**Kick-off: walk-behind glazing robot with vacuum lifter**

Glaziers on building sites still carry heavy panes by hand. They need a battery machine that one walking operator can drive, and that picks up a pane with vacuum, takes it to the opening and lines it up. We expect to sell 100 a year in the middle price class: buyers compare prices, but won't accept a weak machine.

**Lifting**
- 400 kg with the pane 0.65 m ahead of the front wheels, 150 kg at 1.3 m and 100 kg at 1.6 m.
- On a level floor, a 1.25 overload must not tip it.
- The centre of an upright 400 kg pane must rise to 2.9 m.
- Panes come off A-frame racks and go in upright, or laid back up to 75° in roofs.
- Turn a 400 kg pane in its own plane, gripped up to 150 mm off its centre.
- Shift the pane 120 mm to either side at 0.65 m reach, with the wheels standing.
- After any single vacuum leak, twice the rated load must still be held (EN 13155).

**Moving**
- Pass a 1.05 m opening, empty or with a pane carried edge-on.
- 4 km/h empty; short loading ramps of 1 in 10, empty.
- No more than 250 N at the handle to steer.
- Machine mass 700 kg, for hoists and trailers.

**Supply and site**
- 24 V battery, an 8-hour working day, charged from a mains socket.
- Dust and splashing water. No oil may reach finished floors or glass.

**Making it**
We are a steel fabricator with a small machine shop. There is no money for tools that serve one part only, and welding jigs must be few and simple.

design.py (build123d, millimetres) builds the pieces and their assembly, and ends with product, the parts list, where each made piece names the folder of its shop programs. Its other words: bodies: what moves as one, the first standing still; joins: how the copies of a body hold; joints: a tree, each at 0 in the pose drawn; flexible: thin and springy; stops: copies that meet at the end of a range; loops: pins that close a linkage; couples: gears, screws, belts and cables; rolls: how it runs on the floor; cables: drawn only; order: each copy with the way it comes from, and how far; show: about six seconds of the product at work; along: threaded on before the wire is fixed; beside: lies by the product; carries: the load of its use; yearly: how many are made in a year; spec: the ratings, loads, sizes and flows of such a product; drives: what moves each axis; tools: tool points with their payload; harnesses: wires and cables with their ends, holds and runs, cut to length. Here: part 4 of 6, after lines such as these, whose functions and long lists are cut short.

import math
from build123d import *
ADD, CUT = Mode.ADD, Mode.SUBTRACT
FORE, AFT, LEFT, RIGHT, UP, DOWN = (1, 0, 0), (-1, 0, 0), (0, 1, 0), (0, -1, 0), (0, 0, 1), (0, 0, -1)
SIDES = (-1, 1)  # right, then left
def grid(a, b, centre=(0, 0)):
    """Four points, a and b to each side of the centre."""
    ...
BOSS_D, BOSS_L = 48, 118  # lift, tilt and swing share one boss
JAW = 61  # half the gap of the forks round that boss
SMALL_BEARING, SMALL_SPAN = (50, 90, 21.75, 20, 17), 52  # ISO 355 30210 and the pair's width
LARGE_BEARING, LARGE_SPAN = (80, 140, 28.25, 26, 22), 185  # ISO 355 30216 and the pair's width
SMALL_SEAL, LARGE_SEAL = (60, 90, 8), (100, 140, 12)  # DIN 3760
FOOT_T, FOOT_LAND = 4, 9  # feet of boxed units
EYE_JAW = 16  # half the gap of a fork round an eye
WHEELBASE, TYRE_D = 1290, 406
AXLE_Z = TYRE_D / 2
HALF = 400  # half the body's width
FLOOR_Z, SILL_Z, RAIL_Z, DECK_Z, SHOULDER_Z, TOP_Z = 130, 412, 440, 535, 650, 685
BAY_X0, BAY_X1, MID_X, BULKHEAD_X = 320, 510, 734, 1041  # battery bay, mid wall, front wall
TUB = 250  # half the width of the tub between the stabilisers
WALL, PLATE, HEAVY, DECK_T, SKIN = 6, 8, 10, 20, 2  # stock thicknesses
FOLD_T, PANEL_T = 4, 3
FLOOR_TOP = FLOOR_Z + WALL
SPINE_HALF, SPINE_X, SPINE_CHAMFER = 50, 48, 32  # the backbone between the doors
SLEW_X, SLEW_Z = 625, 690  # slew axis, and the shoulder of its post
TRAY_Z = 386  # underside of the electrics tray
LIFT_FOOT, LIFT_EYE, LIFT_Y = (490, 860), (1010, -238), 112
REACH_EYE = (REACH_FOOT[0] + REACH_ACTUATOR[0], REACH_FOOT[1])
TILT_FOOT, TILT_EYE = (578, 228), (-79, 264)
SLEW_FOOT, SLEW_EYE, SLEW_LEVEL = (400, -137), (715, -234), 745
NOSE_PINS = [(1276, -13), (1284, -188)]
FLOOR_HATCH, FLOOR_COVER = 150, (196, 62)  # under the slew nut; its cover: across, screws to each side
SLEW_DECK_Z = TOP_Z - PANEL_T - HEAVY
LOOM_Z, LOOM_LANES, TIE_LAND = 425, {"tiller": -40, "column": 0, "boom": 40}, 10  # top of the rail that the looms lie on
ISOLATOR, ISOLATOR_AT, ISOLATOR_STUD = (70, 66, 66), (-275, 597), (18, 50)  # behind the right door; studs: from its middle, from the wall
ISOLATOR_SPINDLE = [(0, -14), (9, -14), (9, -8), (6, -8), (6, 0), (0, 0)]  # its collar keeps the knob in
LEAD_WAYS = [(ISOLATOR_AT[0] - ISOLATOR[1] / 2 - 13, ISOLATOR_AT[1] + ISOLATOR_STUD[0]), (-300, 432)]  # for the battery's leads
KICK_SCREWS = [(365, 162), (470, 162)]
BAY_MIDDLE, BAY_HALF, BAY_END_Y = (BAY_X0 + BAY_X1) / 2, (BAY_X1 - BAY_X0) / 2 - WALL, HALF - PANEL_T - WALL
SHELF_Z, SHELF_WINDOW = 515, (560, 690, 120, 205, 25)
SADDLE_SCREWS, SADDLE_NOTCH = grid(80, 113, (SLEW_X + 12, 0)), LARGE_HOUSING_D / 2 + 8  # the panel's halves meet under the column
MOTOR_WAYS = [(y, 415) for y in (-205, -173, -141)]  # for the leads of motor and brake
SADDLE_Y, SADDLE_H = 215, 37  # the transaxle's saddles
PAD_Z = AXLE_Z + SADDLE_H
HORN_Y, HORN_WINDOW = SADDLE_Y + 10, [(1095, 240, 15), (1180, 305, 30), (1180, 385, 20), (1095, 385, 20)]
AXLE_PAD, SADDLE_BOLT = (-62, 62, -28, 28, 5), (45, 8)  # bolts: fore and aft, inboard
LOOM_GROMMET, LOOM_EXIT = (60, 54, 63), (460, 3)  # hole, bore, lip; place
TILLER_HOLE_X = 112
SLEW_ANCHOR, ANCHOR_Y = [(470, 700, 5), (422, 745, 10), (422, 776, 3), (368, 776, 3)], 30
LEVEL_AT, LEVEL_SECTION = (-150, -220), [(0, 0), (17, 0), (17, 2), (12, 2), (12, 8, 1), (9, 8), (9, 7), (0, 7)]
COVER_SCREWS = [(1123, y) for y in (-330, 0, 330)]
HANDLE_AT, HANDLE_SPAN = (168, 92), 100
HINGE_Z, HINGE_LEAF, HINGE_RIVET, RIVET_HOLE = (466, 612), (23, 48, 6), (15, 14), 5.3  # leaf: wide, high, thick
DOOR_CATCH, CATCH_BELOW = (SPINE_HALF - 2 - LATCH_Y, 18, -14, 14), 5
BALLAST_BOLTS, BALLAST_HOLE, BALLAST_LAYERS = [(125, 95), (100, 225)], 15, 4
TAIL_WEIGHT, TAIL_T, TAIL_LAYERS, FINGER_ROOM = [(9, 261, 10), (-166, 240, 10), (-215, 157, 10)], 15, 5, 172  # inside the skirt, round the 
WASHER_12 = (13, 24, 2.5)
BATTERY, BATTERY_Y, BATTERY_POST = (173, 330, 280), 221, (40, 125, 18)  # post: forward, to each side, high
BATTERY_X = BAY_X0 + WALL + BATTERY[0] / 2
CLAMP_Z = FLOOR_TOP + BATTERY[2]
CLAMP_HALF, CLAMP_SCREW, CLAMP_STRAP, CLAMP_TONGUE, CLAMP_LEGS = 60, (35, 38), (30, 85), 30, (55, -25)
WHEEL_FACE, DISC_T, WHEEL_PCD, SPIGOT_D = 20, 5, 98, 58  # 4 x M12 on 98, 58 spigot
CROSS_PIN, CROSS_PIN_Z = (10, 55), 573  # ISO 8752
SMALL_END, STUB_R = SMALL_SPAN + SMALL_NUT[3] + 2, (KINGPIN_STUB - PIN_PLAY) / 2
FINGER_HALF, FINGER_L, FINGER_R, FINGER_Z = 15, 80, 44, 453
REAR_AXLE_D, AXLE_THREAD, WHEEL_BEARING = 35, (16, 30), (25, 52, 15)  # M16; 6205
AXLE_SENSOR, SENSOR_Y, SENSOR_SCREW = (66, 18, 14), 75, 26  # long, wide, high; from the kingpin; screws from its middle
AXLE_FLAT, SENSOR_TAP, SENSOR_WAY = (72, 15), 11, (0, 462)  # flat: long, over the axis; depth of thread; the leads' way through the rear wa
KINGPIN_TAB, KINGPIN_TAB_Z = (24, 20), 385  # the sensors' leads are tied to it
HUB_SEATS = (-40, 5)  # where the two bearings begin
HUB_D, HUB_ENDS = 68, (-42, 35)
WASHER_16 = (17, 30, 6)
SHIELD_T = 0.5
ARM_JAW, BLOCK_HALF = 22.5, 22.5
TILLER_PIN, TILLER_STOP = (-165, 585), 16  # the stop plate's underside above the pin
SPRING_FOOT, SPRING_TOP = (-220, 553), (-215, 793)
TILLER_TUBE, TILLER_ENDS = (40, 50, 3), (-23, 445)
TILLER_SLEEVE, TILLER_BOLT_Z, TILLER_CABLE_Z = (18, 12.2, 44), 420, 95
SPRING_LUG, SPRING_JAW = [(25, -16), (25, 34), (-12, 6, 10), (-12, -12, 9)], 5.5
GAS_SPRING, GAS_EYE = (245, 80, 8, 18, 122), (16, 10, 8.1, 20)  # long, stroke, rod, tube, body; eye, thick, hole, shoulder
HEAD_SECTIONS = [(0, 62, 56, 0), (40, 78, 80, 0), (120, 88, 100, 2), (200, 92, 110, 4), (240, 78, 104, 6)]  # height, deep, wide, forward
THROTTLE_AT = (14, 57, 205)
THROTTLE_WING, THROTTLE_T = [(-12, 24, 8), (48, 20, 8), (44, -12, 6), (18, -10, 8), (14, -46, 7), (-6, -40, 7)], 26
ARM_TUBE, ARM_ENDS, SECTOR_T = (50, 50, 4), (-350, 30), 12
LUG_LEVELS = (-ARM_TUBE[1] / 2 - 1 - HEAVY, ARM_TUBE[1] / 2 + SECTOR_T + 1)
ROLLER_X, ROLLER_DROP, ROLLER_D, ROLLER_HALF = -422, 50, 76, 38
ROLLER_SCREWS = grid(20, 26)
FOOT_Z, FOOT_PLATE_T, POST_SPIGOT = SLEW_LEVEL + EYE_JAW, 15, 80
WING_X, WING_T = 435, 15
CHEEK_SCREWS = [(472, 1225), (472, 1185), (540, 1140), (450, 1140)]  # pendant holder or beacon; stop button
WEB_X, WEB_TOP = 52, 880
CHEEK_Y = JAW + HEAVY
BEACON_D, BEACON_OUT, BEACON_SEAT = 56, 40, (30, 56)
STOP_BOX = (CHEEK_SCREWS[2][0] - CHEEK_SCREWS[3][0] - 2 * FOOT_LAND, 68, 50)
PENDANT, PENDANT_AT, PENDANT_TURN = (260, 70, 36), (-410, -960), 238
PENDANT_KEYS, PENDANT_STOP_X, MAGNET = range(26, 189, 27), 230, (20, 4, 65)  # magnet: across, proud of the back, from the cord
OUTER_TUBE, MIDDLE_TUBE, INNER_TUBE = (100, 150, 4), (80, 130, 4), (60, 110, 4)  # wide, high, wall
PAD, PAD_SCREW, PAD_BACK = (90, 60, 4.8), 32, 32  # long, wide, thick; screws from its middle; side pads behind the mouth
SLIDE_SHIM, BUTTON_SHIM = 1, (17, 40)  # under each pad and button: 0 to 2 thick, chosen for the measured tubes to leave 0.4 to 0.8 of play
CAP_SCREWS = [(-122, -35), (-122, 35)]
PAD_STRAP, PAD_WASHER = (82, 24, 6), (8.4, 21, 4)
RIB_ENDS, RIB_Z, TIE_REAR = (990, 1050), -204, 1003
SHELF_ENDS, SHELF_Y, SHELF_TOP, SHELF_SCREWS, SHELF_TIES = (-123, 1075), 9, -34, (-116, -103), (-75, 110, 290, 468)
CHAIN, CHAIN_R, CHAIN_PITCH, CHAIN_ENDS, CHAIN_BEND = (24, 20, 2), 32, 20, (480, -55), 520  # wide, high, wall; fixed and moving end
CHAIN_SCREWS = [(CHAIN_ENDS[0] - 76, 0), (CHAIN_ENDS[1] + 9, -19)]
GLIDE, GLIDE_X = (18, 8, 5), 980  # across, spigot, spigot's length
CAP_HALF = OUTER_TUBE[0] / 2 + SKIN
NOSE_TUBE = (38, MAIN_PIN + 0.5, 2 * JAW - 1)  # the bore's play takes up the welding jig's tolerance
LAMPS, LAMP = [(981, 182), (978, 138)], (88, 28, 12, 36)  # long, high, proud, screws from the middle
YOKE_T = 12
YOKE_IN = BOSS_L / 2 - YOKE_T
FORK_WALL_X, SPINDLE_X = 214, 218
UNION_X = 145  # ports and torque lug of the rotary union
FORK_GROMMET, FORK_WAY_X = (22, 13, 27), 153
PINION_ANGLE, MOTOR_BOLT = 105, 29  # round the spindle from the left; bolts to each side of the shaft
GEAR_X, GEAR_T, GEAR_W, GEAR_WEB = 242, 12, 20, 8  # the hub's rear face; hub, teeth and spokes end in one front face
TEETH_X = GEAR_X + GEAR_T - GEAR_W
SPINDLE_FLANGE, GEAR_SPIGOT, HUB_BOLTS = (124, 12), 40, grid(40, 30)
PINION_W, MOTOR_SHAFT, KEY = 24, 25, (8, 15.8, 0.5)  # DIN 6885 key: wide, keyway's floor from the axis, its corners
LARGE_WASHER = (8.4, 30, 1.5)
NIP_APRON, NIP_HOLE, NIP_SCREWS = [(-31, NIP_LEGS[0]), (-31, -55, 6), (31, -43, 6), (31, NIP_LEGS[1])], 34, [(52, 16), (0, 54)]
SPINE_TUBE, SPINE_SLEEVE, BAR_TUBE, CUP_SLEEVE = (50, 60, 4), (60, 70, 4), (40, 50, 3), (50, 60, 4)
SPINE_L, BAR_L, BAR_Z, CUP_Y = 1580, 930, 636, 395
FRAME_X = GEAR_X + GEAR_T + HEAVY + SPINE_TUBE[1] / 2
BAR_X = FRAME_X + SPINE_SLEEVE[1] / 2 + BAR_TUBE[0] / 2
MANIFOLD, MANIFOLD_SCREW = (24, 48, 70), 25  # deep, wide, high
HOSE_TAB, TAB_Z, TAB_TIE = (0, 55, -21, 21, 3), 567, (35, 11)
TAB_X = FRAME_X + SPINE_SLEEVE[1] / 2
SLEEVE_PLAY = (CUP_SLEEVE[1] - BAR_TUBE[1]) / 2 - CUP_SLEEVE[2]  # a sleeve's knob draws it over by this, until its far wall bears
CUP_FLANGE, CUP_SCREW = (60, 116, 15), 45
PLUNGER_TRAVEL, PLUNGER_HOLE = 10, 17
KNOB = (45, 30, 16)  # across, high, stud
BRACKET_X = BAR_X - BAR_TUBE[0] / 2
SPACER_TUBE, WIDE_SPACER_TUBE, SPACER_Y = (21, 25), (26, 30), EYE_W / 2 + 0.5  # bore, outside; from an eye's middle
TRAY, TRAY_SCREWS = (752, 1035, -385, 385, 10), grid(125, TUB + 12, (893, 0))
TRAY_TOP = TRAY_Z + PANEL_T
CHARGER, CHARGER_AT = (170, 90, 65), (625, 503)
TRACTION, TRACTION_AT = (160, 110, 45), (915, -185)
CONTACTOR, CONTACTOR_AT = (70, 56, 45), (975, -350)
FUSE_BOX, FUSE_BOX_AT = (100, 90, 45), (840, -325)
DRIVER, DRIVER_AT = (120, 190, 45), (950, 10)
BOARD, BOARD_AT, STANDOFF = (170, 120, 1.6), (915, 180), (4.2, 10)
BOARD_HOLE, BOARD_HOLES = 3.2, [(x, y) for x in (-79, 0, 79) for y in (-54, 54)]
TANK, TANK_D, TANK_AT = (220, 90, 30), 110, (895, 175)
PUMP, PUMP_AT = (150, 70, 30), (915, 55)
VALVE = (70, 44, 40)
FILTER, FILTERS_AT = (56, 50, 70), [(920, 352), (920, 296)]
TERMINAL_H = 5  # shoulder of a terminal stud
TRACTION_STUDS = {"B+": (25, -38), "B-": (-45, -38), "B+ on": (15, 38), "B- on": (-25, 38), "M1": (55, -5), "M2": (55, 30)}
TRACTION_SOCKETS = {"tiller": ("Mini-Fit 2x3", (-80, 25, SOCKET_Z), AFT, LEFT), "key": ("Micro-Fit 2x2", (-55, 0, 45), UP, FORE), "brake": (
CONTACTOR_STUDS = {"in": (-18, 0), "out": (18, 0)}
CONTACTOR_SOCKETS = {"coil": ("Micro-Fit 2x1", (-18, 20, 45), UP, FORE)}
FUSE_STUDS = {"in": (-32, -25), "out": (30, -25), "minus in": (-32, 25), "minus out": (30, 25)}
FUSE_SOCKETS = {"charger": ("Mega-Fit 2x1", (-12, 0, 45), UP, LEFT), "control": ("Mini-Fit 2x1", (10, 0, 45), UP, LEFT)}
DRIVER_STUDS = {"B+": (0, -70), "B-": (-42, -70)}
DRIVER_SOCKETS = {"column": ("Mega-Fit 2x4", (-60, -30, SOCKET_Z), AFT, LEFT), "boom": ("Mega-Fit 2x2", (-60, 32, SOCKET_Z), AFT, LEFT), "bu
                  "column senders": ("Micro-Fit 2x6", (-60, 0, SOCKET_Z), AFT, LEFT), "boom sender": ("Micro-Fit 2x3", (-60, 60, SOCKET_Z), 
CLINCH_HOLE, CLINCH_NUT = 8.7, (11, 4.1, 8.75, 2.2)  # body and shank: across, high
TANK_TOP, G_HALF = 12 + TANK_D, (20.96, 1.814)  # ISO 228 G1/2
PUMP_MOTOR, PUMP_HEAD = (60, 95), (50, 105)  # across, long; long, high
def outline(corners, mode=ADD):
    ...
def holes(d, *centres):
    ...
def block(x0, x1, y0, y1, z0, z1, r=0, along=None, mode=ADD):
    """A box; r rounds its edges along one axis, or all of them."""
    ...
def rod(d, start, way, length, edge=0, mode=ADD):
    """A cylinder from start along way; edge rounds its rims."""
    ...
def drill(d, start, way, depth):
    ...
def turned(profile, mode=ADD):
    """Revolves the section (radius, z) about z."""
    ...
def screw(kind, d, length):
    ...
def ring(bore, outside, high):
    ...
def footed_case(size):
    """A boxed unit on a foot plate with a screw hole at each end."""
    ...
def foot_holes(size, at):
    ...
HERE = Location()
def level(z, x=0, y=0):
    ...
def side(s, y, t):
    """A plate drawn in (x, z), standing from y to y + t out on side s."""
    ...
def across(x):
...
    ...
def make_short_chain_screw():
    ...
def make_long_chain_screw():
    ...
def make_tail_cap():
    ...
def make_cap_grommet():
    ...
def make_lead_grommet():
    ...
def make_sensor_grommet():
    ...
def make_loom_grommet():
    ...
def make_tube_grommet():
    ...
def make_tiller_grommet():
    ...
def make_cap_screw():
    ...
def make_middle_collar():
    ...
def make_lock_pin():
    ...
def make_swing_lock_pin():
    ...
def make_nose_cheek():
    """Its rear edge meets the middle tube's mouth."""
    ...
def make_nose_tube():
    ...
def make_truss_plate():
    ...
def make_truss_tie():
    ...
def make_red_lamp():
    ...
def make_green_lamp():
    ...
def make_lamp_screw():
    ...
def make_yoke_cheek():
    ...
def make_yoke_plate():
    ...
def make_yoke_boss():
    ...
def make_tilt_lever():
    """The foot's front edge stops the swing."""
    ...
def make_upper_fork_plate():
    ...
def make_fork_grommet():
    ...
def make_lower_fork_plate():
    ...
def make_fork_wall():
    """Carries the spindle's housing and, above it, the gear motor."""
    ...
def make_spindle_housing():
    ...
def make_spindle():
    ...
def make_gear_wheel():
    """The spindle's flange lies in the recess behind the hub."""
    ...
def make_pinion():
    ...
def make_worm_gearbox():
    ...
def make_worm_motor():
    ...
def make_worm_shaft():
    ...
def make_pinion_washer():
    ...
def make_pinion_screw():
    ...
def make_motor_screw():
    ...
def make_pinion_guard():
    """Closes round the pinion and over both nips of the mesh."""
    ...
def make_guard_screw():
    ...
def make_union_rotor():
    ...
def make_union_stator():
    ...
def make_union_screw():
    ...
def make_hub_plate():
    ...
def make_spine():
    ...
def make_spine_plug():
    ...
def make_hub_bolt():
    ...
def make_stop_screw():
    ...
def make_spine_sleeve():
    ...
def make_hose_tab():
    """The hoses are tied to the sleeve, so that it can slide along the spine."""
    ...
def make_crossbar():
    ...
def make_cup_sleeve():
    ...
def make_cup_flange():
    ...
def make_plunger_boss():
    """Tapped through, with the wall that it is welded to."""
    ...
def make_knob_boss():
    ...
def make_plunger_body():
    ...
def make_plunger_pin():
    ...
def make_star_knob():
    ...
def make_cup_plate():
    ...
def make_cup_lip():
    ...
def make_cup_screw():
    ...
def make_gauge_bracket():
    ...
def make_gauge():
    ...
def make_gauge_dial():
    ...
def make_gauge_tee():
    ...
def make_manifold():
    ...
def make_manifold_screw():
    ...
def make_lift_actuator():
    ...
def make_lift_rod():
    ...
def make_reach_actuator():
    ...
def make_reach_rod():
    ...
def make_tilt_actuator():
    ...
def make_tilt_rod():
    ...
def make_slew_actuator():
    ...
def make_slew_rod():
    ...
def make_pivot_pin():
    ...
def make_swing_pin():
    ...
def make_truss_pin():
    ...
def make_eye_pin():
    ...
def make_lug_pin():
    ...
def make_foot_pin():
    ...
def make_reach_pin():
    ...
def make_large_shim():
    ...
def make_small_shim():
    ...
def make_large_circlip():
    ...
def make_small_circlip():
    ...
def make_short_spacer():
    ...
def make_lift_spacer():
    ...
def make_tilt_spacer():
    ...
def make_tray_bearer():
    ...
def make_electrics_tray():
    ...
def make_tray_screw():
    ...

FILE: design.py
def make_charger():
    with BuildPart() as part:
        footed_case(CHARGER)
        for y in range(-30, 31, 10):
            block(-CHARGER[0] / 2, CHARGER[0] / 2, y - 3, y + 3, CHARGER[2] - 10, CHARGER[2], mode=CUT)  # between the fins
        block(-CHARGER[0] / 2, 16 - CHARGER[0] / 2, -12.3, 12.3, 24, 40.5, 2, Axis.X, CUT)  # IEC 60320 C18 inlet
        for y, z in ((-7, 30), (7, 30)):
            block(4 - CHARGER[0] / 2, 16 - CHARGER[0] / 2, y - 1, y + 1, z - 2, z + 2)
    return part.part


def make_traction_controller():
    with BuildPart() as part:
        footed_case(TRACTION)
        terminals(TRACTION, TRACTION_STUDS, 8)
        sockets(TRACTION_SOCKETS)
    return part.part


def make_contactor():
    with BuildPart() as part:
        footed_case(CONTACTOR)
        terminals(CONTACTOR, CONTACTOR_STUDS, 8)
        sockets(CONTACTOR_SOCKETS)
    return part.part


def make_fuse_box():
    with BuildPart() as part:
        footed_case(FUSE_BOX)
        terminals(FUSE_BOX, FUSE_STUDS, 8)
        sockets(FUSE_SOCKETS)
    return part.part


def make_isolator():
    with BuildPart() as part:
        footed_case(ISOLATOR)
        for s in SIDES:
            foot = (s * ISOLATOR_STUD[0], 1 - ISOLATOR[1] / 2, ISOLATOR_STUD[1])
            rod(16, foot, RIGHT, TERMINAL_H)
            rod(8, foot, RIGHT, TERMINAL_H + 14)
        with BuildSketch(Plane.XZ):
            outline([(r, ISOLATOR[2] + z) for r, z in ISOLATOR_SPINDLE])
        revolve(axis=Axis.Z, mode=CUT)
    return part.part


def make_isolator_knob():
    with BuildPart() as part:
        turned(ISOLATOR_SPINDLE)
        rod(50, (0, 0, 0), UP, 8)
        block(-28, 28, -7, 7, 4, 28, 3)
    return part.part


def make_actuator_driver():
    with BuildPart() as part:
        footed_case(DRIVER)
        terminals(DRIVER, DRIVER_STUDS, 8)
        sockets(DRIVER_SOCKETS)
        for y in range(-40, 81, 12):
            block(-DRIVER[0] / 2, DRIVER[0] / 2, y - 4, y + 4, DRIVER[2] - 8, DRIVER[2], mode=CUT)  # between the fins
    return part.part


def make_clinch_nut():
    with BuildPart() as part:
        body, high, shank, long = CLINCH_NUT
        turned([(3, -high), (body / 2, -high), (body / 2, 0), (shank / 2, 0), (shank / 2, long), (3, long)])
    return part.part


def make_unit_screw():
    return screw("ISO4762", 6, 12)


def make_charger_screw():
    return screw("ISO4762", 6, 10)


def make_isolator_screw():
    return screw("ISO4762", 6, 10)


def make_floor_screw():
    return screw("ISO4762", 6, 10)


def make_control_board():
    with BuildPart() as part:
        with BuildSketch():
            Rectangle(*BOARD[:2])
            holes(BOARD_HOLE, *BOARD_HOLES)
        extrude(amount=BOARD[2])
    return part.part


def make_standoff():
    return ring(3, *STANDOFF)


def make_board_screw():
    return screw("ISO4762", 3, 6)


def make_vacuum_tank():
    with BuildPart() as part:
        footed_case(TANK)
        rod(TANK_D, (2 - TANK[0] / 2, 0, TANK_TOP - TANK_D / 2), FORE, TANK[0] - 4, 22)
        rod(30, (0, 0, TANK_TOP - 6), UP, 10)
        drill(G_HALF[0], (0, 0, TANK_TOP + 4), DOWN, 14)
    return part.part


def make_valve_block():
    with BuildPart() as part:
        block(-VALVE[0] / 2, VALVE[0] / 2, -VALVE[1] / 2, VALVE[1] / 2, 0, VALVE[2], 3, Axis.Z)
        block(-16, 16, -14, 14, VALVE[2], VALVE[2] + 30, 4, Axis.Z)  # coil
        rod(G_HALF[0], (0, 0, 0), DOWN, 12)
    return part.part


def make_vacuum_filter():
    with BuildPart() as part:
        footed_case(FILTER)
        rod(FILTER[1] - 6, (0, 0, FILTER[2] - 4), UP, 18, 3)  # screw cap over element and trap
    return part.part


def make_vacuum_pump():
    with BuildPart() as part:
        footed_case(PUMP)
        rod(PUMP_MOTOR[0], (PUMP[0] / 2 - PUMP_HEAD[0], 0, PUMP[2] + 24), AFT, PUMP_MOTOR[1], 4)
        block(PUMP[0] / 2 - PUMP_HEAD[0] - 4, PUMP[0] / 2 - 4, 3 - PUMP[1] / 2, PUMP[1] / 2 - 3, PUMP[2], PUMP_HEAD[1], 8, Axis.Z)
    return part.part


if __name__ == "__main__":
    assembly = Compound(children=[
        level(FLOOR_Z) * make_floor(),  # Floor-1
        across(BAY_X0) * make_rear_wall(),  # Rear wall-1
        across(BAY_X1 - WALL) * make_bay_wall(),  # Bay wall-1
        *copies(make_bay_end(), [side(s, BAY_END_Y, WALL) for s in SIDES]),  # Bay end
        *copies(make_bay_lug(), BAY_LUGS),  # Bay lug
        *copies(make_bay_screw(), [lug * level(HEAVY) for lug in BAY_LUGS]),  # Bay screw
        level(FLOOR_Z - PANEL_T, SLEW_X) * make_floor_cover(),  # Floor cover-1
        *copies(make_floor_cover_screw(), [facing((*at, FLOOR_Z - PANEL_T), DOWN) for at in grid(FLOOR_COVER[1], FLOOR_COVER[1], (SLEW_X, 0))]),  # Floor cover screw
        *copies(make_kick_strip(), [side(s, HALF - PANEL_T, PANEL_T) for s in SIDES]),  # Kick strip
        *copies(make_tub_side(), [side(s, TUB - WALL, WALL) for s in SIDES]),  # Tub side
        across(MID_X) * make_mid_wall(),  # Mid wall-1
        *copies(make_loom_rail(), [level(LOOM_Z - PANEL_T, BAY_X1), level(LOOM_Z - PANEL_T, MID_X) * Rot(0, 0, 180)]),  # Loom rail
        level(SHELF_Z) * make_slew_shelf(),  # Slew shelf-1
        level(SLEW_DECK_Z) * make_slew_deck(),  # Slew deck-1
        POST * make_slew_housing(),  # Slew housing-1
        across(BULKHEAD_X) * make_bulkhead(),  # Bulkhead-1
        *copies(make_axle_horn(), [side(s, HORN_Y, WALL) for s in SIDES]),  # Axle horn
        *copies(make_axle_pad(), [Location((WHEELBASE, s * SADDLE_Y, PAD_Z), (0, 0, 90 + 90 * s)) for s in SIDES]),  # Axle pad
        HERE * make_mudguard(),  # Mudguard-1
        HERE * make_right_rail(),  # Right rail-1
        HERE * make_left_rail(),  # Left rail-1
        level(DECK_Z - DECK_T) * make_rear_deck(),  # Rear deck-1
        HERE * make_left_skirt(),  # Left skirt-1
        HERE * make_right_skirt(),  # Right skirt-1
        *copies(make_lock_rib(), [across(FINGER_HALF + HEAVY) * Rot(0, 180, 0), across(FINGER_HALF)]),  # Lock rib
        KINGPIN * make_steering_housing(),  # Steering housing-1
        *copies(make_backbone_web(), [side(s, SPINE_HALF - 2 - WALL, WALL) for s in SIDES]),  # Backbone web
        HERE * make_backbone_cap(),  # Backbone cap-1
        side(-1, ANCHOR_Y, DECK_T) * make_slew_anchor(),  # Slew anchor-1
        *copies(make_anchor_lug(), [level(SLEW_LEVEL - EYE_JAW - HEAVY), level(SLEW_LEVEL + EYE_JAW)]),  # Anchor lug
        *copies(make_lashing_ring(), [facing((-4, s * (274 - 34 * 24 / 202), 515), (-24, s * 202, 0), (-s * 202, -24, 0)) for s in SIDES] + [facing((1080, s * (HALF - 10), 415), (0, s, 0), (-s, 0, 0)) for s in SIDES]),  # Lashing ring
        *copies(make_guard_gusset(), [side(s, HALF - 10 - WALL, WALL) for s in SIDES]),  # Guard gusset
        level(DECK_Z, *LEVEL_AT) * make_spirit_level(),  # Spirit level-1
        HERE * make_left_saddle_panel(),  # Left saddle panel-1
        HERE * make_right_saddle_panel(),  # Right saddle panel-1
        HERE * make_cover_seal(),  # Cover seal-1
        HERE * make_front_cover(),  # Front cover-1
        HERE * make_left_door(),  # Left door-1
        HERE * make_right_door(),  # Right door-1
        *copies(make_hinge_fixed_leaf(), HINGES),  # Hinge fixed leaf
        *copies(make_hinge_moving_leaf(), HINGES),  # Hinge moving leaf
        *copies(make_panel_rivet(), [facing(at, (0, at[1], 0)) * level(HINGE_LEAF[2] / 2) for at in hinge_rivets(1)]),  # Panel rivet
        *copies(make_door_rivet(), [facing(at, (0, at[1], 0)) * level(HINGE_LEAF[2] / 2) for at in hinge_rivets(-1)]),  # Door rivet
        *copies(make_door_handle(), HANDLES),  # Door handle
        *copies(make_handle_screw(), [handle * level(-SKIN, s * HANDLE_SPAN / 2) * OVER for handle in HANDLES for s in SIDES]),  # Handle screw
        *copies(make_door_catch(), [latch * level(-CATCH_BELOW - WALL) for latch in LATCHES]),  # Door catch
        *copies(make_latch_boss(), LATCHES),  # Latch boss
        *copies(make_saddle_screw(), [level(TOP_Z, *at) for at in SADDLE_SCREWS]),  # Saddle screw
        *copies(make_cover_screw(), [level(RAIL_Z + SKIN, *at) for at in COVER_SCREWS]),  # Cover screw
        *copies(make_kick_screw(), [facing(on_side(at, s * HALF), (0, s, 0)) for s in SIDES for at in KICK_SCREWS]),  # Kick screw
        *copies(make_ballast_plate(), [level(DECK_Z + (k + 1) * DECK_T) * OVER for k in range(BALLAST_LAYERS)] + [level(DECK_Z + k * DECK_T) for k in range(BALLAST_LAYERS)]),  # Ballast plate
        *copies(make_tail_weight(), WEIGHT_LEVELS),  # Tail weight
        *copies(make_deck_weight(), [layer * level(TAIL_T) * OVER for layer in WEIGHT_LEVELS] + WEIGHT_LEVELS),  # Deck weight
        *copies(make_ballast_washer(), BALLAST_TOPS),  # Ballast washer
        *copies(make_ballast_bolt(), [top * level(WASHER_12[2]) for top in BALLAST_TOPS]),  # Ballast bolt
        *copies(make_battery(), [level(FLOOR_TOP, BATTERY_X, s * BATTERY_Y) for s in SIDES]),  # Battery
        *copies(make_battery_clamp(), [level(CLAMP_Z, BAY_X0 + WALL, s * BATTERY_Y) for s in SIDES]),  # Battery clamp
        *copies(make_clamp_screw(), [facing((BAY_X0 + WALL + PANEL_T, s * BATTERY_Y + t * CLAMP_SCREW[0], CLAMP_Z + CLAMP_SCREW[1]), FORE) for s in SIDES for t in SIDES]),  # Clamp screw
        *copies(make_tyre(), FRONT_WHEELS + REAR_WHEELS),  # Tyre
        *copies(make_rim(), FRONT_WHEELS + REAR_WHEELS),  # Rim
        level(AXLE_Z, WHEELBASE) * make_transaxle(),  # Transaxle-1
        *copies(make_half_shaft(), FRONT_WHEELS),  # Half shaft
        *copies(make_axle_bolt(), [facing((WHEELBASE + t * SADDLE_BOLT[0], s * (SADDLE_Y - SADDLE_BOLT[1]), PAD_Z - 10), DOWN) for s in SIDES for t in SIDES]),  # Axle bolt
        *copies(make_wheel_nut(), [wheel * level(WHEEL_FACE + DISC_T, *at) for wheel in FRONT_WHEELS for at in STUDS]),  # Wheel nut
        KINGPIN * make_kingpin(),  # Kingpin-1
        level(FINGER_Z) * make_lock_finger(),  # Lock finger-1
        level(KINGPIN_TAB_Z, SMALL_SEAL[0] / 2) * side(1, -PANEL_T / 2, PANEL_T) * make_kingpin_tab(),  # Kingpin tab-1
        facing((0, 0, AXLE_Z), LEFT, UP) * make_rear_axle(),  # Rear axle-1
        *copies(make_axle_sensor(), AXLE_SENSORS),  # Axle sensor
        *copies(make_sensor_screw(), [sensor * level(PLATE, 0, s * SENSOR_SCREW) for sensor in AXLE_SENSORS for s in SIDES]),  # Sensor screw
        *copies(make_rear_hub(), REAR_WHEELS),  # Rear hub
        *copies(make_wheel_bearing_outer(), [wheel * level(z) for wheel in REAR_WHEELS for z in HUB_SEATS]),  # Wheel bearing outer
        *copies(make_wheel_bearing_inner(), [wheel * level(z) for wheel in REAR_WHEELS for z in HUB_SEATS]),  # Wheel bearing inner
        *copies(make_hub_spacer(), [wheel * level(HUB_SEATS[0] + WHEEL_BEARING[2]) for wheel in REAR_WHEELS]),  # Hub spacer
        *copies(make_hub_washer(), [wheel * level(HUB_SEATS[1] + WHEEL_BEARING[2]) for wheel in REAR_WHEELS]),  # Hub washer
        *copies(make_hub_nut(), [wheel * level(HUB_SEATS[1] + WHEEL_BEARING[2] + WASHER_16[2]) for wheel in REAR_WHEELS]),  # Hub nut
        *copies(make_hub_cap(), [wheel * level(HUB_ENDS[1]) for wheel in REAR_WHEELS]),  # Hub cap
        *copies(make_wheel_bolt(), [wheel * level(WHEEL_FACE + DISC_T, *at) for wheel in REAR_WHEELS for at in STUDS]),  # Wheel bolt
        *copies(make_small_cup(), SMALL_PAIRS),  # Small cup
        *copies(make_small_cone(), SMALL_PAIRS),  # Small cone

        *copies(make_small_seal(), [shaft * level(-SMALL_SEAL[2] - 1) for shaft in (KINGPIN, SPINDLE)]),  # Small seal
        *copies(make_bearing_shield(), [shaft * level(SMALL_SPAN) for shaft in (KINGPIN, SPINDLE)]),  # Bearing shield
        *copies(make_small_slotted_nut(), [shaft * level(SMALL_SPAN + SHIELD_T) for shaft in (KINGPIN, SPINDLE)]),  # Small slotted nut
        HERE * make_steering_block(),  # Steering block-1
        *copies(make_steering_cheek(), [side(s, ARM_JAW, WALL) for s in SIDES]),  # Steering cheek
        TILLER * level(TILLER_STOP, TILLER_TUBE[1] / 2) * make_tiller_stop(),  # Tiller stop-1
        facing((0, -CROSS_PIN[1] / 2, CROSS_PIN_Z), LEFT) * make_cross_pin(),  # Cross pin-1
        TILLER * Rot(0, -90, 0) * make_tiller_tube(),  # Tiller tube-1
        TILLER * facing((0, -TILLER_SLEEVE[2] / 2, 0), LEFT) * make_tiller_sleeve(),  # Tiller sleeve-1
        TILLER * facing((0, -ARM_JAW - WALL, 0), RIGHT) * make_tiller_bolt(),  # Tiller bolt-1
        TILLER * facing((0, ARM_JAW + WALL, 0), LEFT) * make_tiller_nut(),  # Tiller nut-1
        *copies(make_spring_lug(), [Pos(*on_side(SPRING_TOP, 0)) * side(s, SPRING_JAW, WALL) for s in SIDES]),  # Spring lug
        between(on_side(SPRING_TOP, 0), on_side(SPRING_FOOT, 0), LEFT) * make_gas_spring_tube(),  # Gas spring tube-1
        between(on_side(SPRING_TOP, 0), on_side(SPRING_FOOT, 0), LEFT, True) * level(0, -GAS_SPRING[0]) * make_gas_spring_rod(),  # Gas spring rod-1
        *copies(make_spring_spacer(), [facing(on_side(SPRING_FOOT, s * SPRING_JAW), (0, s, 0)) for s in SIDES]),  # Spring spacer
        facing(on_side(SPRING_FOOT, -ARM_JAW - WALL), RIGHT, FORE) * make_spring_foot_bolt(),  # Spring foot bolt-1
        facing(on_side(SPRING_TOP, -SPRING_JAW - WALL), RIGHT) * make_spring_top_bolt(),  # Spring top bolt-1
        *copies(make_spring_nut(), [facing(on_side(SPRING_FOOT, ARM_JAW + WALL), LEFT, FORE), facing(on_side(SPRING_TOP, SPRING_JAW + WALL), LEFT)]),  # Spring nut
        TILLER_TOP * make_tiller_head(),  # Tiller head-1
        TILLER_TOP * level(HEAD_SECTIONS[-1][0], HEAD_SECTIONS[-1][3]) * make_belly_button(),  # Belly button-1
        *copies(make_throttle_wing(), [TILLER_TOP * level(THROTTLE_AT[2], THROTTLE_AT[0]) * side(s, THROTTLE_AT[1], THROTTLE_T) for s in SIDES]),  # Throttle wing
        *copies(make_tiller_head_screw(), [TILLER * facing((0, s * TILLER_TUBE[0] / 2, TILLER_BOLT_Z), (0, s, 0)) for s in SIDES]),  # Tiller head screw
        *copies(make_stabiliser_lug(), [STABILISER[s] * level(z) for s in SIDES for z in LUG_LEVELS]),  # Stabiliser lug
        *copies(make_stabiliser_stop(), [handed(s, -HEAVY / 2, HEAVY) for s in SIDES]),  # Stabiliser stop
        *copies(make_stabiliser_arm(), [STABILISER[s] for s in SIDES]),  # Stabiliser arm
        *copies(make_index_sector(), [handed(s, ARM_TUBE[1] / 2, SECTOR_T) for s in SIDES]),  # Index sector
        *copies(make_roller_bracket(), [STABILISER[s] for s in SIDES]),  # Roller bracket
        *copies(make_roller_fork(), [STABILISER[s] * CASTOR for s in SIDES]),  # Roller fork
        *copies(make_roller(), [STABILISER[s] * CASTOR * facing((0, 0, 0), FORE) for s in SIDES]),  # Roller
        *copies(make_roller_screw(), [STABILISER[s] * CASTOR * level(ROLLER_DROP + HEAVY, x, y) for s in SIDES for x, y in ROLLER_SCREWS]),  # Roller screw
        POST * make_slew_post(),  # Slew post-1
        *copies(make_large_cup(), bearing_pair(POST, LARGE_BEARING, LARGE_SPAN)),  # Large cup
        *copies(make_large_cone(), bearing_pair(POST, LARGE_BEARING, LARGE_SPAN)),  # Large cone
        POST * level(-LARGE_SEAL[2] - 1) * make_large_seal(),  # Large seal-1
        POST * level(LARGE_SPAN) * make_large_slotted_nut(),  # Large slotted nut-1
        level(FOOT_Z) * make_column_foot(),  # Column foot-1
        level(SLEW_LEVEL, *SLEW_EYE) * Rot(0, 0, 90) * make_slew_jaw(),  # Slew jaw-1
        *copies(make_column_cheek(), [side(s, JAW, HEAVY) for s in SIDES]),  # Column cheek
        across(WING_X) * make_column_wing(),  # Column wing-1
        *copies(make_column_web(), [across(SLEW_X + s * WEB_X - HEAVY / 2) for s in SIDES]),  # Column web
        *copies(make_lift_lug(), [side(s, LIFT_Y + EYE_JAW, HEAVY) for s in SIDES]),  # Lift lug
        HERE * make_pendant_holder(),  # Pendant holder-1
        *copies(make_holder_screw(), [facing(on_side(at, -CHEEK_Y - SKIN), RIGHT) for at in CHEEK_SCREWS[:2]]),  # Holder screw
        BEACON * make_beacon_base(),  # Beacon base-1
        BEACON * facing((BEACON_SEAT[1], 0, BEACON_OUT), FORE) * make_beacon_lens(),  # Beacon lens-1
        STOP_STATION * make_stop_box(),  # Stop box-1
        STOP_STATION * level(STOP_BOX[2]) * make_stop_button(),  # Stop button-1
        *copies(make_station_screw(), [facing(on_side(at, CHEEK_Y + FOOT_T), LEFT) for at in CHEEK_SCREWS]),  # Station screw
        SOCKET * make_pendant_socket(),  # Pendant socket-1
        SOCKET * make_pendant_plug(),  # Pendant plug-1
        PENDANT_PLACE * make_pendant(),  # Pendant-1
        PENDANT_PLACE * level(PENDANT[2], PENDANT_STOP_X) * make_pendant_stop(),  # Pendant stop-1
        TUBES * make_outer_tube(),  # Outer tube-1
        TUBES * make_middle_tube(),  # Middle tube-1
        TUBES * make_inner_tube(),  # Inner tube-1
        *copies(make_pad_shim(), PAD_SEATS),  # Pad shim
        *copies(make_wear_pad(), [seat * level(SLIDE_SHIM) for seat in PAD_SEATS]),  # Wear pad
        *copies(make_button_shim(), BUTTON_SEATS),  # Button shim
        *copies(make_slide_button(), [seat * level(SLIDE_SHIM) for seat in BUTTON_SEATS]),  # Slide button
        *copies(make_pad_washer(), PAD_WASHERS),  # Pad washer
        *copies(make_side_pad_screw(), [washer * level(PAD_WASHER[2]) for washer in PAD_WASHERS]),  # Side pad screw
        *copies(make_pad_strap(), PAD_STRAPS),  # Pad strap
        *copies(make_flat_pad_screw(), [strap * level(PLATE, s * PAD_SCREW) for strap in PAD_STRAPS for s in SIDES]),  # Flat pad screw
        *copies(make_outer_collar(), [BOOM * side(s, OUTER_TUBE[0] / 2, PLATE) for s in SIDES]),  # Outer collar
        BOOM * make_left_gusset(),  # Left gusset-1
        BOOM * make_right_gusset(),  # Right gusset-1
        *copies(make_lug_rib(), [BOOM * level(RIB_Z, 0, y) for y in (-LIFT_Y - EYE_JAW, OUTER_TUBE[0] / 2 + PLATE)]),  # Lug rib
        BOOM * level(RIB_Z) * make_collar_tie(),  # Collar tie-1
        *copies(make_pivot_ear(), [BOOM * side(s, OUTER_TUBE[0] / 2, PLATE) for s in SIDES]),  # Pivot ear
        *copies(make_boom_boss(), BOSSES[:1]),  # Boom boss
        *copies(make_bush(), [boss * end for boss in BOSSES for end in (OVER, level(BOSS_L))]),  # Bush
        *copies(make_lifting_ear(), [BOOM * side(s, OUTER_TUBE[0] / 2, WALL) for s in SIDES]),  # Lifting ear
        *copies(make_reach_lug(), [BOOM * side(s, EYE_JAW, HEAVY) for s in SIDES]),  # Reach lug
        TUBES * level(SHELF_TOP - WALL, 0, SHELF_Y) * make_loom_shelf(),  # Loom shelf-1
        TUBES * facing((GLIDE_X, SHELF_Y, SHELF_TOP - WALL), DOWN) * make_shelf_glide(),  # Shelf glide-1
        *copies(make_shelf_spacer(), [TUBES * level(OUTER_TUBE[2] - OUTER_TUBE[1] / 2, x, SHELF_Y) for x in SHELF_SCREWS]),  # Shelf spacer
        *copies(make_shelf_screw(), [TUBES * facing((x, SHELF_Y, -OUTER_TUBE[1] / 2), DOWN) for x in SHELF_SCREWS]),  # Shelf screw
        TUBES * level(SHELF_TOP, 0, SHELF_Y) * make_energy_chain(),  # Energy chain-1
        CHAIN_CARRIER * make_chain_bracket(),  # Chain bracket-1
        TUBES * level(SHELF_TOP + CHAIN[2], CHAIN_SCREWS[0][0], SHELF_Y) * make_short_chain_screw(),  # Short chain screw-1
        CHAIN_CARRIER * level(INNER_TUBE[2]) * make_long_chain_screw(),  # Long chain screw-1
        TUBES * make_tail_cap(),  # Tail cap-1
        TUBES * CAP_ENTRY * make_cap_grommet(),  # Cap grommet-1
        *copies(make_lead_grommet(), [across(BAY_X1) * Pos(*at) for at in LEAD_WAYS] + [across(BULKHEAD_X + WALL) * Pos(*at) for at in MOTOR_WAYS]),  # Lead grommet
        across(BAY_X0 + WALL) * Pos(*SENSOR_WAY) * make_sensor_grommet(),  # Sensor grommet-1
        on_roof(*LOOM_EXIT) * make_loom_grommet(),  # Loom grommet-1
        TILLER * facing((TILLER_TUBE[1] / 2, 0, TILLER_CABLE_Z), FORE) * make_tube_grommet(),  # Tube grommet-1
        on_roof(TILLER_HOLE_X, 0) * make_tiller_grommet(),  # Tiller grommet-1
        *copies(make_cap_screw(), [TUBES * facing(on_side(at, s * CAP_HALF), (0, s, 0)) for s in SIDES for at in CAP_SCREWS]),  # Cap screw
        *copies(make_middle_collar(), [BOOM * side(s, MIDDLE_TUBE[0] / 2, PLATE) for s in SIDES]),  # Middle collar
        TUBES * facing((LOCK_X, -MIDDLE_TUBE[0] / 2 - PLATE, 0), RIGHT) * make_lock_pin(),  # Lock pin-1
        SWING_LOCK * make_swing_lock_pin(),  # Swing lock pin-1
        *copies(make_nose_cheek(), [BOOM * side(s, INNER_TUBE[0] / 2, PLATE) for s in SIDES]),  # Nose cheek
        *copies(make_nose_tube(), [BOOM * facing(on_side(at, -NOSE_TUBE[2] / 2), LEFT) for at in NOSE_PINS]),  # Nose tube
        *copies(make_truss_plate(), [BOOM * side(s, JAW, PLATE) for s in SIDES]),  # Truss plate
        *copies(make_truss_tie(), TRUSS_BARS),  # Truss tie
        *copies(make_red_lamp(), LAMP_PLACES[:1]),  # Red lamp
        *copies(make_green_lamp(), LAMP_PLACES[1:]),  # Green lamp
        *copies(make_lamp_screw(), [lamp * level(4, s * LAMP[3]) for lamp in LAMP_PLACES for s in SIDES]),  # Lamp screw
        *copies(make_yoke_cheek(), [HEAD * side(s, YOKE_IN - 1, YOKE_T) for s in SIDES]),  # Yoke cheek
        *copies(make_yoke_plate(), [HEAD * level(-BOSS_L / 2), HEAD * level(YOKE_IN)]),  # Yoke plate
        *copies(make_yoke_boss(), BOSSES[1:]),  # Yoke boss
        *copies(make_tilt_lever(), [HEAD * side(s, EYE_JAW, HEAVY) for s in SIDES]),  # Tilt lever
        HEAD * level(JAW) * make_upper_fork_plate(),  # Upper fork plate-1
        HEAD * level(JAW + YOKE_T, FORK_WAY_X) * make_fork_grommet(),  # Fork grommet-1
        HEAD * level(-JAW - HEAVY) * make_lower_fork_plate(),  # Lower fork plate-1
        HEAD * across(FORK_WALL_X) * make_fork_wall(),  # Fork wall-1
        SPINDLE * make_spindle_housing(),  # Spindle housing-1
        SPINDLE * make_spindle(),  # Spindle-1
        HEAD * across(TEETH_X) * make_gear_wheel(),  # Gear wheel-1
        PINION * make_pinion(),  # Pinion-1
        WORM * make_worm_gearbox(),  # Worm gearbox-1
        WORM * make_worm_motor(),  # Worm motor-1
        PINION * make_worm_shaft(),  # Worm shaft-1
        PINION * level(PINION_W) * make_pinion_washer(),  # Pinion washer-1
        PINION * level(PINION_W + LARGE_WASHER[2]) * make_pinion_screw(),  # Pinion screw-1
        *copies(make_motor_screw(), [WORM * level(YOKE_T, *at) for at in grid(MOTOR_BOLT, MOTOR_BOLT)]),  # Motor screw
        WORM * level(YOKE_T) * make_pinion_guard(),  # Pinion guard-1
        *copies(make_guard_screw(), [WORM * level(YOKE_T + SKIN, *at) for at in NIP_SCREWS]),  # Guard screw
        SPINDLE * level(SMALL_END) * make_union_rotor(),  # Union rotor-1
        SPINDLE * level(SMALL_END) * make_union_stator(),  # Union stator-1
        HEAD * facing((UNION_X + 1, 0, -JAW - HEAVY), DOWN) * make_union_screw(),  # Union screw-1
        HEAD * across(GEAR_X + GEAR_T) * make_hub_plate(),  # Hub plate-1
        HEAD * facing((FRAME_X, 0, 0), FORE, UP) * make_spine(),  # Spine-1
        *copies(make_spine_plug(), [HEAD * facing((FRAME_X, 0, v * SPINE_L / 2), (0, 0, v), FORE) for v in SIDES]),  # Spine plug
        *copies(make_hub_bolt(), [HEAD * across(GEAR_X + GEAR_T + HEAVY) * Pos(*at) for at in HUB_BOLTS]),  # Hub bolt
        *copies(make_spine_sleeve(), SPINE_SLEEVES),  # Spine sleeve
        *copies(make_hose_tab(), [HEAD * level(v * TAB_Z, TAB_X) * side(1, -PANEL_T / 2, PANEL_T) for v in SIDES]),  # Hose tab
        *copies(make_crossbar(), [HEAD * facing((BAR_X, 0, v * BAR_Z), UP, LEFT) for v in SIDES]),  # Crossbar
        *copies(make_cup_sleeve(), CUP_SLEEVES),  # Cup sleeve
        *copies(make_cup_flange(), [cup * level(-WALL) for cup in CUPS]),  # Cup flange
        *copies(make_plunger_boss(), [seat * level(-WALL) for seat in LOCK_SEATS]),  # Plunger boss
        *copies(make_knob_boss(), [seat * level(-WALL) for seat in KNOB_SEATS]),  # Knob boss
        *copies(make_plunger_body(), PLUNGERS),  # Plunger body
        *copies(make_plunger_pin(), PLUNGERS),  # Plunger pin
        *copies(make_star_knob(), [seat * level(KNOB[2] - WALL - CUP_SLEEVE[2] - 2 * SLEEVE_PLAY) for seat in KNOB_SEATS]),  # Star knob
        *copies(make_stop_screw(), SLEEVE_STOPS),  # Stop screw
        *copies(make_cup_plate(), CUPS_TURNED),  # Cup plate
        *copies(make_cup_lip(), CUPS_TURNED),  # Cup lip
        *copies(make_cup_screw(), [cup * level(-WALL, 0, s * CUP_SCREW) * OVER for cup in CUPS for s in SIDES]),  # Cup screw
        *copies(make_gauge_bracket(), [HEAD * across(BRACKET_X) * OVER, HEAD * across(BRACKET_X - PANEL_T)]),  # Gauge bracket
        *copies(make_gauge(), GAUGES),  # Gauge
        *copies(make_gauge_dial(), GAUGES),  # Gauge dial
        *copies(make_gauge_tee(), [gauge * level(-PANEL_T) for gauge in GAUGES]),  # Gauge tee
        HEAD * level(0, FRAME_X + SPINE_TUBE[1] / 2) * make_manifold(),  # Manifold-1
        *copies(make_manifold_screw(), [HEAD * facing((FRAME_X + SPINE_TUBE[1] / 2 + MANIFOLD[0], 0, s * MANIFOLD_SCREW), FORE) for s in SIDES]),  # Manifold screw
        *copies(make_lift_actuator(), [between(*line, UP) for line in LIFT_LINES]),  # Lift actuator
        *copies(make_lift_rod(), [between(*line, UP, True) for line in LIFT_LINES]),  # Lift rod
        between(*REACH_LINE, DOWN) * make_reach_actuator(),  # Reach actuator-1
        between(*REACH_LINE, DOWN, True) * make_reach_rod(),  # Reach rod-1
        between(*TILT_LINE, DOWN) * make_tilt_actuator(),  # Tilt actuator-1
        between(*TILT_LINE, DOWN, True) * make_tilt_rod(),  # Tilt rod-1
        between(*SLEW_LINE, RIGHT) * make_slew_actuator(),  # Slew actuator-1
        between(*SLEW_LINE, RIGHT, True) * make_slew_rod(),  # Slew rod-1
        *copies(make_pivot_pin(), PIVOT_PINS),  # Pivot pin
        *copies(make_swing_pin(), SWING_PINS),  # Swing pin
        *copies(make_truss_pin(), TRUSS_PINS),  # Truss pin
        *copies(make_eye_pin(), EYE_PINS),  # Eye pin
        *copies(make_lug_pin(), LUG_PINS),  # Lug pin
        *copies(make_foot_pin(), FOOT_PINS),  # Foot pin
        *copies(make_reach_pin(), REACH_PINS),  # Reach pin
        *copies(make_large_shim(), LARGE_ENDS),  # Large shim
        *copies(make_small_shim(), SMALL_ENDS),  # Small shim
        *copies(make_large_circlip(), [place * IN_GROOVE for place in LARGE_ENDS]),  # Large circlip
        *copies(make_small_circlip(), [place * IN_GROOVE for place in SMALL_ENDS]),  # Small circlip

        *copies(make_short_spacer(), [facing(on_side(LIFT_FOOT, s * (LIFT_Y - SPACER_Y)), (0, -s, 0)) for s in SIDES] + [BOOM * facing(on_side(REACH_EYE, s * SPACER_Y), (0, s, 0)) for s in SIDES]),  # Short spacer
        *copies(make_lift_spacer(), [BOOM * facing(on_side(LIFT_EYE, s * (LIFT_Y - SPACER_Y)), (0, -s, 0)) for s in SIDES]),  # Lift spacer
        *copies(make_tilt_spacer(), [BOOM * facing(on_side(TILT_FOOT, s * SPACER_Y), (0, s, 0)) for s in SIDES]),  # Tilt spacer
        *copies(make_tray_bearer(), [level(TRAY_Z - WALL, 0, s * TRAY_SCREWS[1][1]) for s in SIDES]),  # Tray bearer
        level(TRAY_Z) * make_electrics_tray(),  # Electrics tray-1
        *copies(make_tray_screw(), [level(TRAY_TOP, *at) for at in TRAY_SCREWS]),  # Tray screw
        CHARGER_PLACE * make_charger(),  # Charger-1
        level(TRAY_TOP, *TRACTION_AT) * make_traction_controller(),  # Traction controller-1
        level(TRAY_TOP, *CONTACTOR_AT) * make_contactor(),  # Contactor-1
        level(TRAY_TOP, *FUSE_BOX_AT) * make_fuse_box(),  # Fuse box-1
        level(TRAY_TOP, *DRIVER_AT) * make_actuator_driver(),  # Actuator driver-1
        *copies(make_vacuum_filter(), [level(TRAY_TOP, *at) for at in FILTERS_AT]),  # Vacuum filter
        ISOLATOR_PLACE * make_isolator(),  # Isolator-1
        ISOLATOR_PLACE * level(ISOLATOR[2]) * make_isolator_knob(),  # Isolator knob-1
        *copies(make_isolator_screw(), [ISOLATOR_PLACE * level(FOOT_T, *at) for at in foot_holes(ISOLATOR, (0, 0))]),  # Isolator screw
        *copies(make_clinch_nut(), [level(TRAY_Z, *at) for at in UNIT_SCREWS] + [level(RAIL_Z - PANEL_T, *at) for at in COVER_SCREWS]),  # Clinch nut
        *copies(make_unit_screw(), [level(TRAY_TOP + FOOT_T, *at) for at in UNIT_SCREWS]),  # Unit screw
        *copies(make_charger_screw(), [CHARGER_PLACE * level(FOOT_T, *at) for at in foot_holes(CHARGER, (0, 0))]),  # Charger screw
        *copies(make_floor_screw(), [level(FLOOR_TOP + FOOT_T, *at) for at in FLOOR_SCREWS]),  # Floor screw
        level(TRAY_Z + STANDOFF[1], *BOARD_AT) * make_control_board(),  # Control board-1
        *copies(make_standoff(), [level(TRAY_Z, *at) for at in BOARD_POSTS]),  # Standoff
        *copies(make_board_screw(), [level(TRAY_Z + STANDOFF[1] + BOARD[2], *at) for at in BOARD_POSTS]),  # Board screw
        *copies(make_vacuum_tank(), [level(FLOOR_TOP, TANK_AT[0], s * TANK_AT[1]) for s in SIDES]),  # Vacuum tank
        *copies(make_valve_block(), [level(FLOOR_TOP + TANK_TOP + 4, TANK_AT[0], s * TANK_AT[1]) for s in SIDES]),  # Valve block
        *copies(make_vacuum_pump(), [level(FLOOR_TOP, PUMP_AT[0], s * PUMP_AT[1]) for s in SIDES]),  # Vacuum pump
    ])


def tapped(d, start, way, depth, pitch=None):
    return {"male": False, "d": d, "pitch": pitch or COARSE[d], "from": start, "to": [a + depth * w for a, w in zip(start, way)]}


def stud(*thread):
    return {**tapped(*thread), "male": True}


def run(piece, first, last):
    return [f"{piece}-{k}" for k in range(first, last + 1)]


def joined(how, these, those):
    """Joins each of these to one of those, shared out evenly in turn."""
    return [[a, those[k * len(those) // len(these)], how] for k, a in enumerate(these)]


def put(these, way=UP, travel=120, frame=HERE):
    return [{"put": these, "from": heading(frame, way), "travel": travel}]


def put_sides(these, travel=120, frame=HERE, way=LEFT):
    """The first half comes against way (from the right), the second half from the other side."""
    half = len(these) // 2
    return put(these[:half], tuple(-w for w in way), travel, frame) + put(these[half:], way, travel, frame)


def put_pads(first, stages):
    """Right, left, lower and upper shim and pad go into a mouth while the stages inside it are drawn out."""
    inside = [name for g in ORDER if g.get("group") in stages for step in g["steps"] for name in step["put"] if name[0] != "@"]
    aside = {name: heading(BOOM, (250, 0, 0)) for name in inside}
    return [{"put": [f"{piece}-{k}"], "path": [heading(BOOM, (110, 0, 0)), heading(BOOM, [60 * w for w in way])], "aside": aside}
            for k, way in enumerate((RIGHT, LEFT, DOWN, UP), first) for piece in ("Pad shim", "Wear pad")]


def put_buttons(*numbers):
    return [step for k in numbers for piece in ("Button shim", "Slide button") for step in put([f"{piece}-{k}"], UP, 30, BUTTON_SEATS[k - 1])]


def clipped(size, *numbers):
    """Shims and circlips of the pins."""
    return [f"{size} {piece}-{k}" for piece in ("shim", "circlip") for k in numbers]


def put_clips(these, *how):
    half = len(these) // 2
    return put(these[:half], *how) + put(these[half:], *how)


def group(name, first, steps):
    return [{"group": name, "steps": [{"put": first}] + steps}]


def hinge(name, on, moves, at, axis, span=None, **more):
    return {"name": name, "type": "hinge", "on": on, "moves": moves, "at": at, "axis": axis, **({"range": span} if span else {}), **more}


def slide(*joint, **more):
    return {**hinge(*joint, **more), "type": "slide"}


def strut(name, on, line, axis, size):
    """An actuator's case swings on its foot pin, and its rod slides in the case."""
    a, b = line
    out = math.dist(a, b) - size[0]
    return [hinge(f"{name} case", on, f"{name} case", a, axis),
            slide(f"{name} rod", f"{name} case", f"{name} rod", a, tuple((Vector(b) - Vector(a)).normalized()), [-out, size[1] - out])]


def plunger(name, on, k):
    place = PLUNGERS[k - 1]
    return slide(name, on, name, tuple(place.position), heading(place, UP), [0, PLUNGER_TRAVEL], holds_by=[f"Plunger body-{k}", f"Plunger pin-{k}"])


def stop(joint, at, a, b):
    return {"joint": joint, "at": at, "between": [a, b]}


COARSE = {3: 0.5, 4: 0.7, 5: 0.8, 6: 1, 8: 1.25, 10: 1.5, 12: 1.75, 16: 2}
ORANGE, DARK, BLACK = "#e2491f paint", "#35373d paint", "#222327 paint"
TRANSAXLE = "transaxle with DC motor 24 V 1200 W, 20:1, differential, 20 N m spring brake, 900 N m peak, axle load 1200 kg"
TILLER_HEAD = "tiller head 24 V with butterfly throttle, red belly stop button with 2 NC, key switch and steel spigot"
PENDANT_UNIT = "control pendant 24 V, RS-485, emergency stop with 2 NC, fourteen keys, two of them for release, battery and load gauge, pot magnet 80 N"
CHAIN_UNIT = "energy chain 20 x 16 inside, R32, pitch 20, 36 links, with end brackets"
GEAR_MOTOR = "worm gear motor 24 V 320 W 16 A, 13.3 rpm, 110 N m, self-locking, keyed shaft 25 mm"
UNION = "two-passage rotary union for vacuum, M24x1.5, 6 mm push-in ports"
PLUNGER = "index plunger M16x1.5 x 10, pin 10, travel 10, with rest position"
CUP = "vacuum suction plate 410 mm, EPDM lip, with shut-off elbow for 6 mm hose"
GAUGE = "back-entry vacuum gauge 55 mm, -1 to 0 bar, G1/4"
LIFT_UNIT = "electric linear actuator 24 V 16 A, 20000 N, 5.6 mm/s, stroke 600, with brake, end switches, position potentiometer and M12 power socket"
REACH_UNIT = "electric linear actuator 24 V 16 A, 10000 N, 14 mm/s, stroke 700, with brake, end switches, position potentiometer and M12 power socket"
TILT_UNIT = "electric linear actuator 24 V 16 A, 16000 N, 7 mm/s, stroke 400, with brake, end switches, position potentiometer and M12 power socket"
SLEW_UNIT = "electric linear actuator 24 V 6 A, 10000 N, 4 mm/s, stroke 50, with brake, end switches, position potentiometer and M12 power socket"
ISOLATOR_UNIT = "battery isolator switch 24 V 150 A, lockable knob, M8 studs with boots"
TANK_UNIT = "vacuum reservoir 2 l with valve block: check valve, release solenoid 24 V 5 W, vacuum switch that opens at -70 kPa"
SPRING_LINE = (on_side(SPRING_TOP, 0), on_side(SPRING_FOOT, 0))

JOINS = [
    # Chassis, MAG fillet welds
    *joined("weld", ["Rear wall-1", "Bay wall-1", "Tub side-1", "Tub side-2", "Mid wall-1", "Bulkhead-1"], ["Floor-1"]),
    *joined("weld", ["Bay wall-1", "Tub side-1", "Tub side-2", "Slew housing-1"], ["Slew shelf-1"]),
    *joined("weld", ["Bay wall-1", "Tub side-1", "Tub side-2", "Mid wall-1", "Slew housing-1"], ["Slew deck-1"]),
    *joined("weld", ["Tub side-1", "Tub side-2", "Right rail-1", "Left rail-1", "Axle horn-1", "Axle horn-2", "Guard gusset-1", "Guard gusset-2", "Mudguard-1", *run("Stabiliser lug", 1, 4), "Stabiliser stop-1", "Stabiliser stop-2"], ["Bulkhead-1"]),
    *joined("weld", ["Right rail-1", "Left rail-1", "Backbone web-1", "Backbone web-2"], ["Bay wall-1"]),
    *joined("weld", ["Bay wall-1", "Mid wall-1"], ["Loom rail-1", "Loom rail-2"]),
    *joined("weld", ["Bay lug-1", "Bay lug-3", "Bay lug-2", "Bay lug-4"], ["Rear wall-1", "Bay wall-1"]),
    *joined("weld", ["Mid wall-1", "Bay wall-1"] * 2, ["Tub side-1", "Tub side-2"]),
    *joined("weld", ["Backbone web-1", "Backbone web-2"], ["Rear wall-1"]),
    *joined("weld", ["Axle pad-1", "Axle pad-2"], ["Axle horn-1", "Axle horn-2"]),
    *joined("weld", ["Axle horn-1", "Axle horn-2"], ["Mudguard-1"]),
    *joined("weld", ["Tray bearer-1", "Tray bearer-2"], ["Tub side-1", "Tub side-2"]),
    *joined("weld", ["Rear wall-1", "Left skirt-1", "Right skirt-1", "Lock rib-1", "Lock rib-2", "Steering housing-1", "Backbone web-1", "Backbone web-2"], ["Rear deck-1"]),
    *joined("weld", ["Backbone web-1", "Backbone web-2", "Slew anchor-1"], ["Backbone cap-1"]),
    *joined("weld", ["Door catch-1", "Door catch-2"], ["Backbone web-1", "Backbone web-2"]),
    *joined("weld", ["Anchor lug-1", "Anchor lug-2"], ["Slew anchor-1"]),
    *joined("weld", run("Tail weight", 1, TAIL_LAYERS), ["Rear deck-1", *run("Tail weight", 1, TAIL_LAYERS - 1)]),
    *joined("weld", run("Deck weight", 1, TAIL_LAYERS), ["Rear deck-1", *run("Deck weight", 1, TAIL_LAYERS - 1)]),
    *joined("weld", run("Deck weight", TAIL_LAYERS + 1, 2 * TAIL_LAYERS), ["Rear deck-1", *run("Deck weight", TAIL_LAYERS + 1, 2 * TAIL_LAYERS - 1)]),
    *joined("weld", [*run("Lashing ring", 1, 4)], ["Right skirt-1", "Left skirt-1", "Guard gusset-1", "Guard gusset-2"]),  # only the saddle is welded, and the ring swings in it
    *joined("weld", ["Latch boss-1", "Latch boss-2"], ["Right door-1", "Left door-1"]),
    # Steering and stabilisers
    *joined("weld", ["Rear axle-1", "Lock finger-1", "Kingpin tab-1"], ["Kingpin-1"]),
    *joined("weld", ["Steering cheek-1", "Steering cheek-2"], ["Steering block-1"]),
    *joined("weld", ["Steering cheek-1", "Steering cheek-2"], ["Tiller stop-1"]),
    *joined("weld", ["Tiller sleeve-1", "Spring lug-1", "Spring lug-2"], ["Tiller tube-1"]),
    *joined("weld", ["Index sector-1", "Index sector-2"], ["Stabiliser arm-1", "Stabiliser arm-2"]),
    *joined("weld", ["Roller bracket-1", "Roller bracket-2"], ["Stabiliser arm-1", "Stabiliser arm-2"]),
    # Column and boom
    *joined("weld", ["Slew post-1", "Slew jaw-1", "Column cheek-1", "Column cheek-2", "Column wing-1", "Column web-1", "Column web-2"], ["Column foot-1"]),
    *joined("weld", ["Column cheek-1", "Column cheek-2", "Lift lug-1", "Lift lug-2"], ["Column wing-1"]),
    *joined("weld", ["Column web-1", "Column web-2"] * 2, ["Column cheek-1", "Column cheek-2"]),
    *joined("weld", ["Outer collar-1", "Outer collar-2", "Left gusset-1", "Right gusset-1", "Pivot ear-1", "Pivot ear-2", "Lifting ear-1", "Lifting ear-2", "Reach lug-1", "Reach lug-2"], ["Outer tube-1"]),
    *joined("weld", ["Lug rib-1", "Lug rib-2"], ["Right gusset-1", "Left gusset-1"]),
    *joined("weld", ["Lug rib-1", "Lug rib-2"], ["Outer collar-1", "Outer collar-2"]),
    *joined("weld", ["Outer collar-1", "Outer collar-2"], ["Collar tie-1"]),
    *joined("weld", [*run("Pad strap", 1, 4)], ["Outer tube-1", "Middle tube-1"]),
    *joined("weld", ["Pivot ear-1", "Pivot ear-2"], ["Boom boss-1"]),
    *joined("weld", ["Middle collar-1", "Middle collar-2"], ["Middle tube-1"]),
    *joined("weld", ["Nose cheek-1", "Nose cheek-2"], ["Inner tube-1"]),
    *joined("weld", ["Nose tube-1", "Nose tube-2"] * 2, ["Nose cheek-1", "Nose cheek-2"]),
    *joined("weld", [*run("Truss tie", 1, 3)] * 2, ["Truss plate-1", "Truss plate-2"]),
    # Head
    *joined("weld", ["Yoke plate-1", "Yoke plate-2", "Yoke boss-1"] * 2, ["Yoke cheek-1", "Yoke cheek-2"]),
    *joined("weld", ["Yoke plate-1", "Yoke plate-2"], ["Yoke boss-2"]),
    *joined("weld", ["Tilt lever-1", "Tilt lever-2"], ["Yoke plate-2"]),
    *joined("weld", ["Upper fork plate-1", "Lower fork plate-1", "Spindle housing-1"], ["Fork wall-1"]),
    *joined("weld", ["Hub plate-1"], ["Spine-1"]),
    *joined("weld", ["Crossbar-1", "Crossbar-2"], ["Spine sleeve-1", "Spine sleeve-2"]),
    *joined("weld", ["Hose tab-1", "Hose tab-2"], ["Spine sleeve-1", "Spine sleeve-2"]),
    *joined("weld", ["Gauge bracket-1", "Gauge bracket-2"], ["Crossbar-1", "Crossbar-2"]),
    *joined("weld", [*run("Cup flange", 1, 4)], [*run("Cup sleeve", 1, 4)]),
    *joined("weld", [*run("Plunger boss", 1, 6)], ["Spine sleeve-1", "Spine sleeve-2", *run("Cup sleeve", 1, 4)]),
    *joined("weld", [*run("Knob boss", 1, 6)], ["Spine sleeve-1", "Spine sleeve-2", *run("Cup sleeve", 1, 4)]),
    # Pressed and glued; screws without a locking nut go in with medium threadlocker
    *joined("press", [*run("Small cup", 1, 4)], ["Steering housing-1", "Spindle housing-1"]),
    *joined("press", ["Small seal-1", "Small seal-2"], ["Steering housing-1", "Spindle housing-1"]),
    *joined("press", [*run("Small cone", 1, 4)], ["Kingpin-1", "Spindle-1"]),
    *joined("press", ["Large cone-1", "Large cone-2"], ["Slew post-1"]),
    *joined("press", ["Large cup-1", "Large cup-2", "Large seal-1"], ["Slew housing-1"]),
    *joined("press", [*run("Wheel bearing outer", 1, 4)], ["Rear hub-1", "Rear hub-2"]),
    *joined("press", ["Hub cap-1", "Hub cap-2"], ["Rear hub-1", "Rear hub-2"]),
    *joined("press", [*run("Bush", 1, 6)], ["Boom boss-1", "Yoke boss-1", "Yoke boss-2"]),
    *joined("press", ["Slide button-1", "Slide button-2", "Slide button-3", "Slide button-4", "Slide button-10", "Slide button-11", "Slide button-12"], ["Middle tube-1"]),
    *joined("press", [*run("Slide button", 5, 9)], ["Inner tube-1"]),
    *joined("press", ["Shelf glide-1"], ["Loom shelf-1"]),
    *joined("press", [*run("Clinch nut", 1, 12)], ["Electrics tray-1"]),  # nuts and standoffs are self-clinching: the sheet flows into their knurl
    *joined("press", [*run("Clinch nut", 13, 15)], ["Mudguard-1"]),
    *joined("press", ["Kingpin-1", "Steering block-1"], ["Cross pin-1"]),
    *joined("press", [*run("Standoff", 1, 6)], ["Electrics tray-1"]),
    *joined("press", ["Spine plug-1", "Spine plug-2"], ["Spine-1"]),
    *joined("glue", ["Spirit level-1"], ["Rear deck-1"]),
    *joined("glue", ["Cover seal-1"], ["Front cover-1"]),
    *joined("glue", [*run("Cup lip", 1, 4)], [*run("Cup plate", 1, 4)]),  # vulcanised on by the cup's maker
    *joined("glue", ["Gauge dial-1", "Gauge dial-2"], ["Gauge-1", "Gauge-2"]),  # fixed inside the bought gauge
]
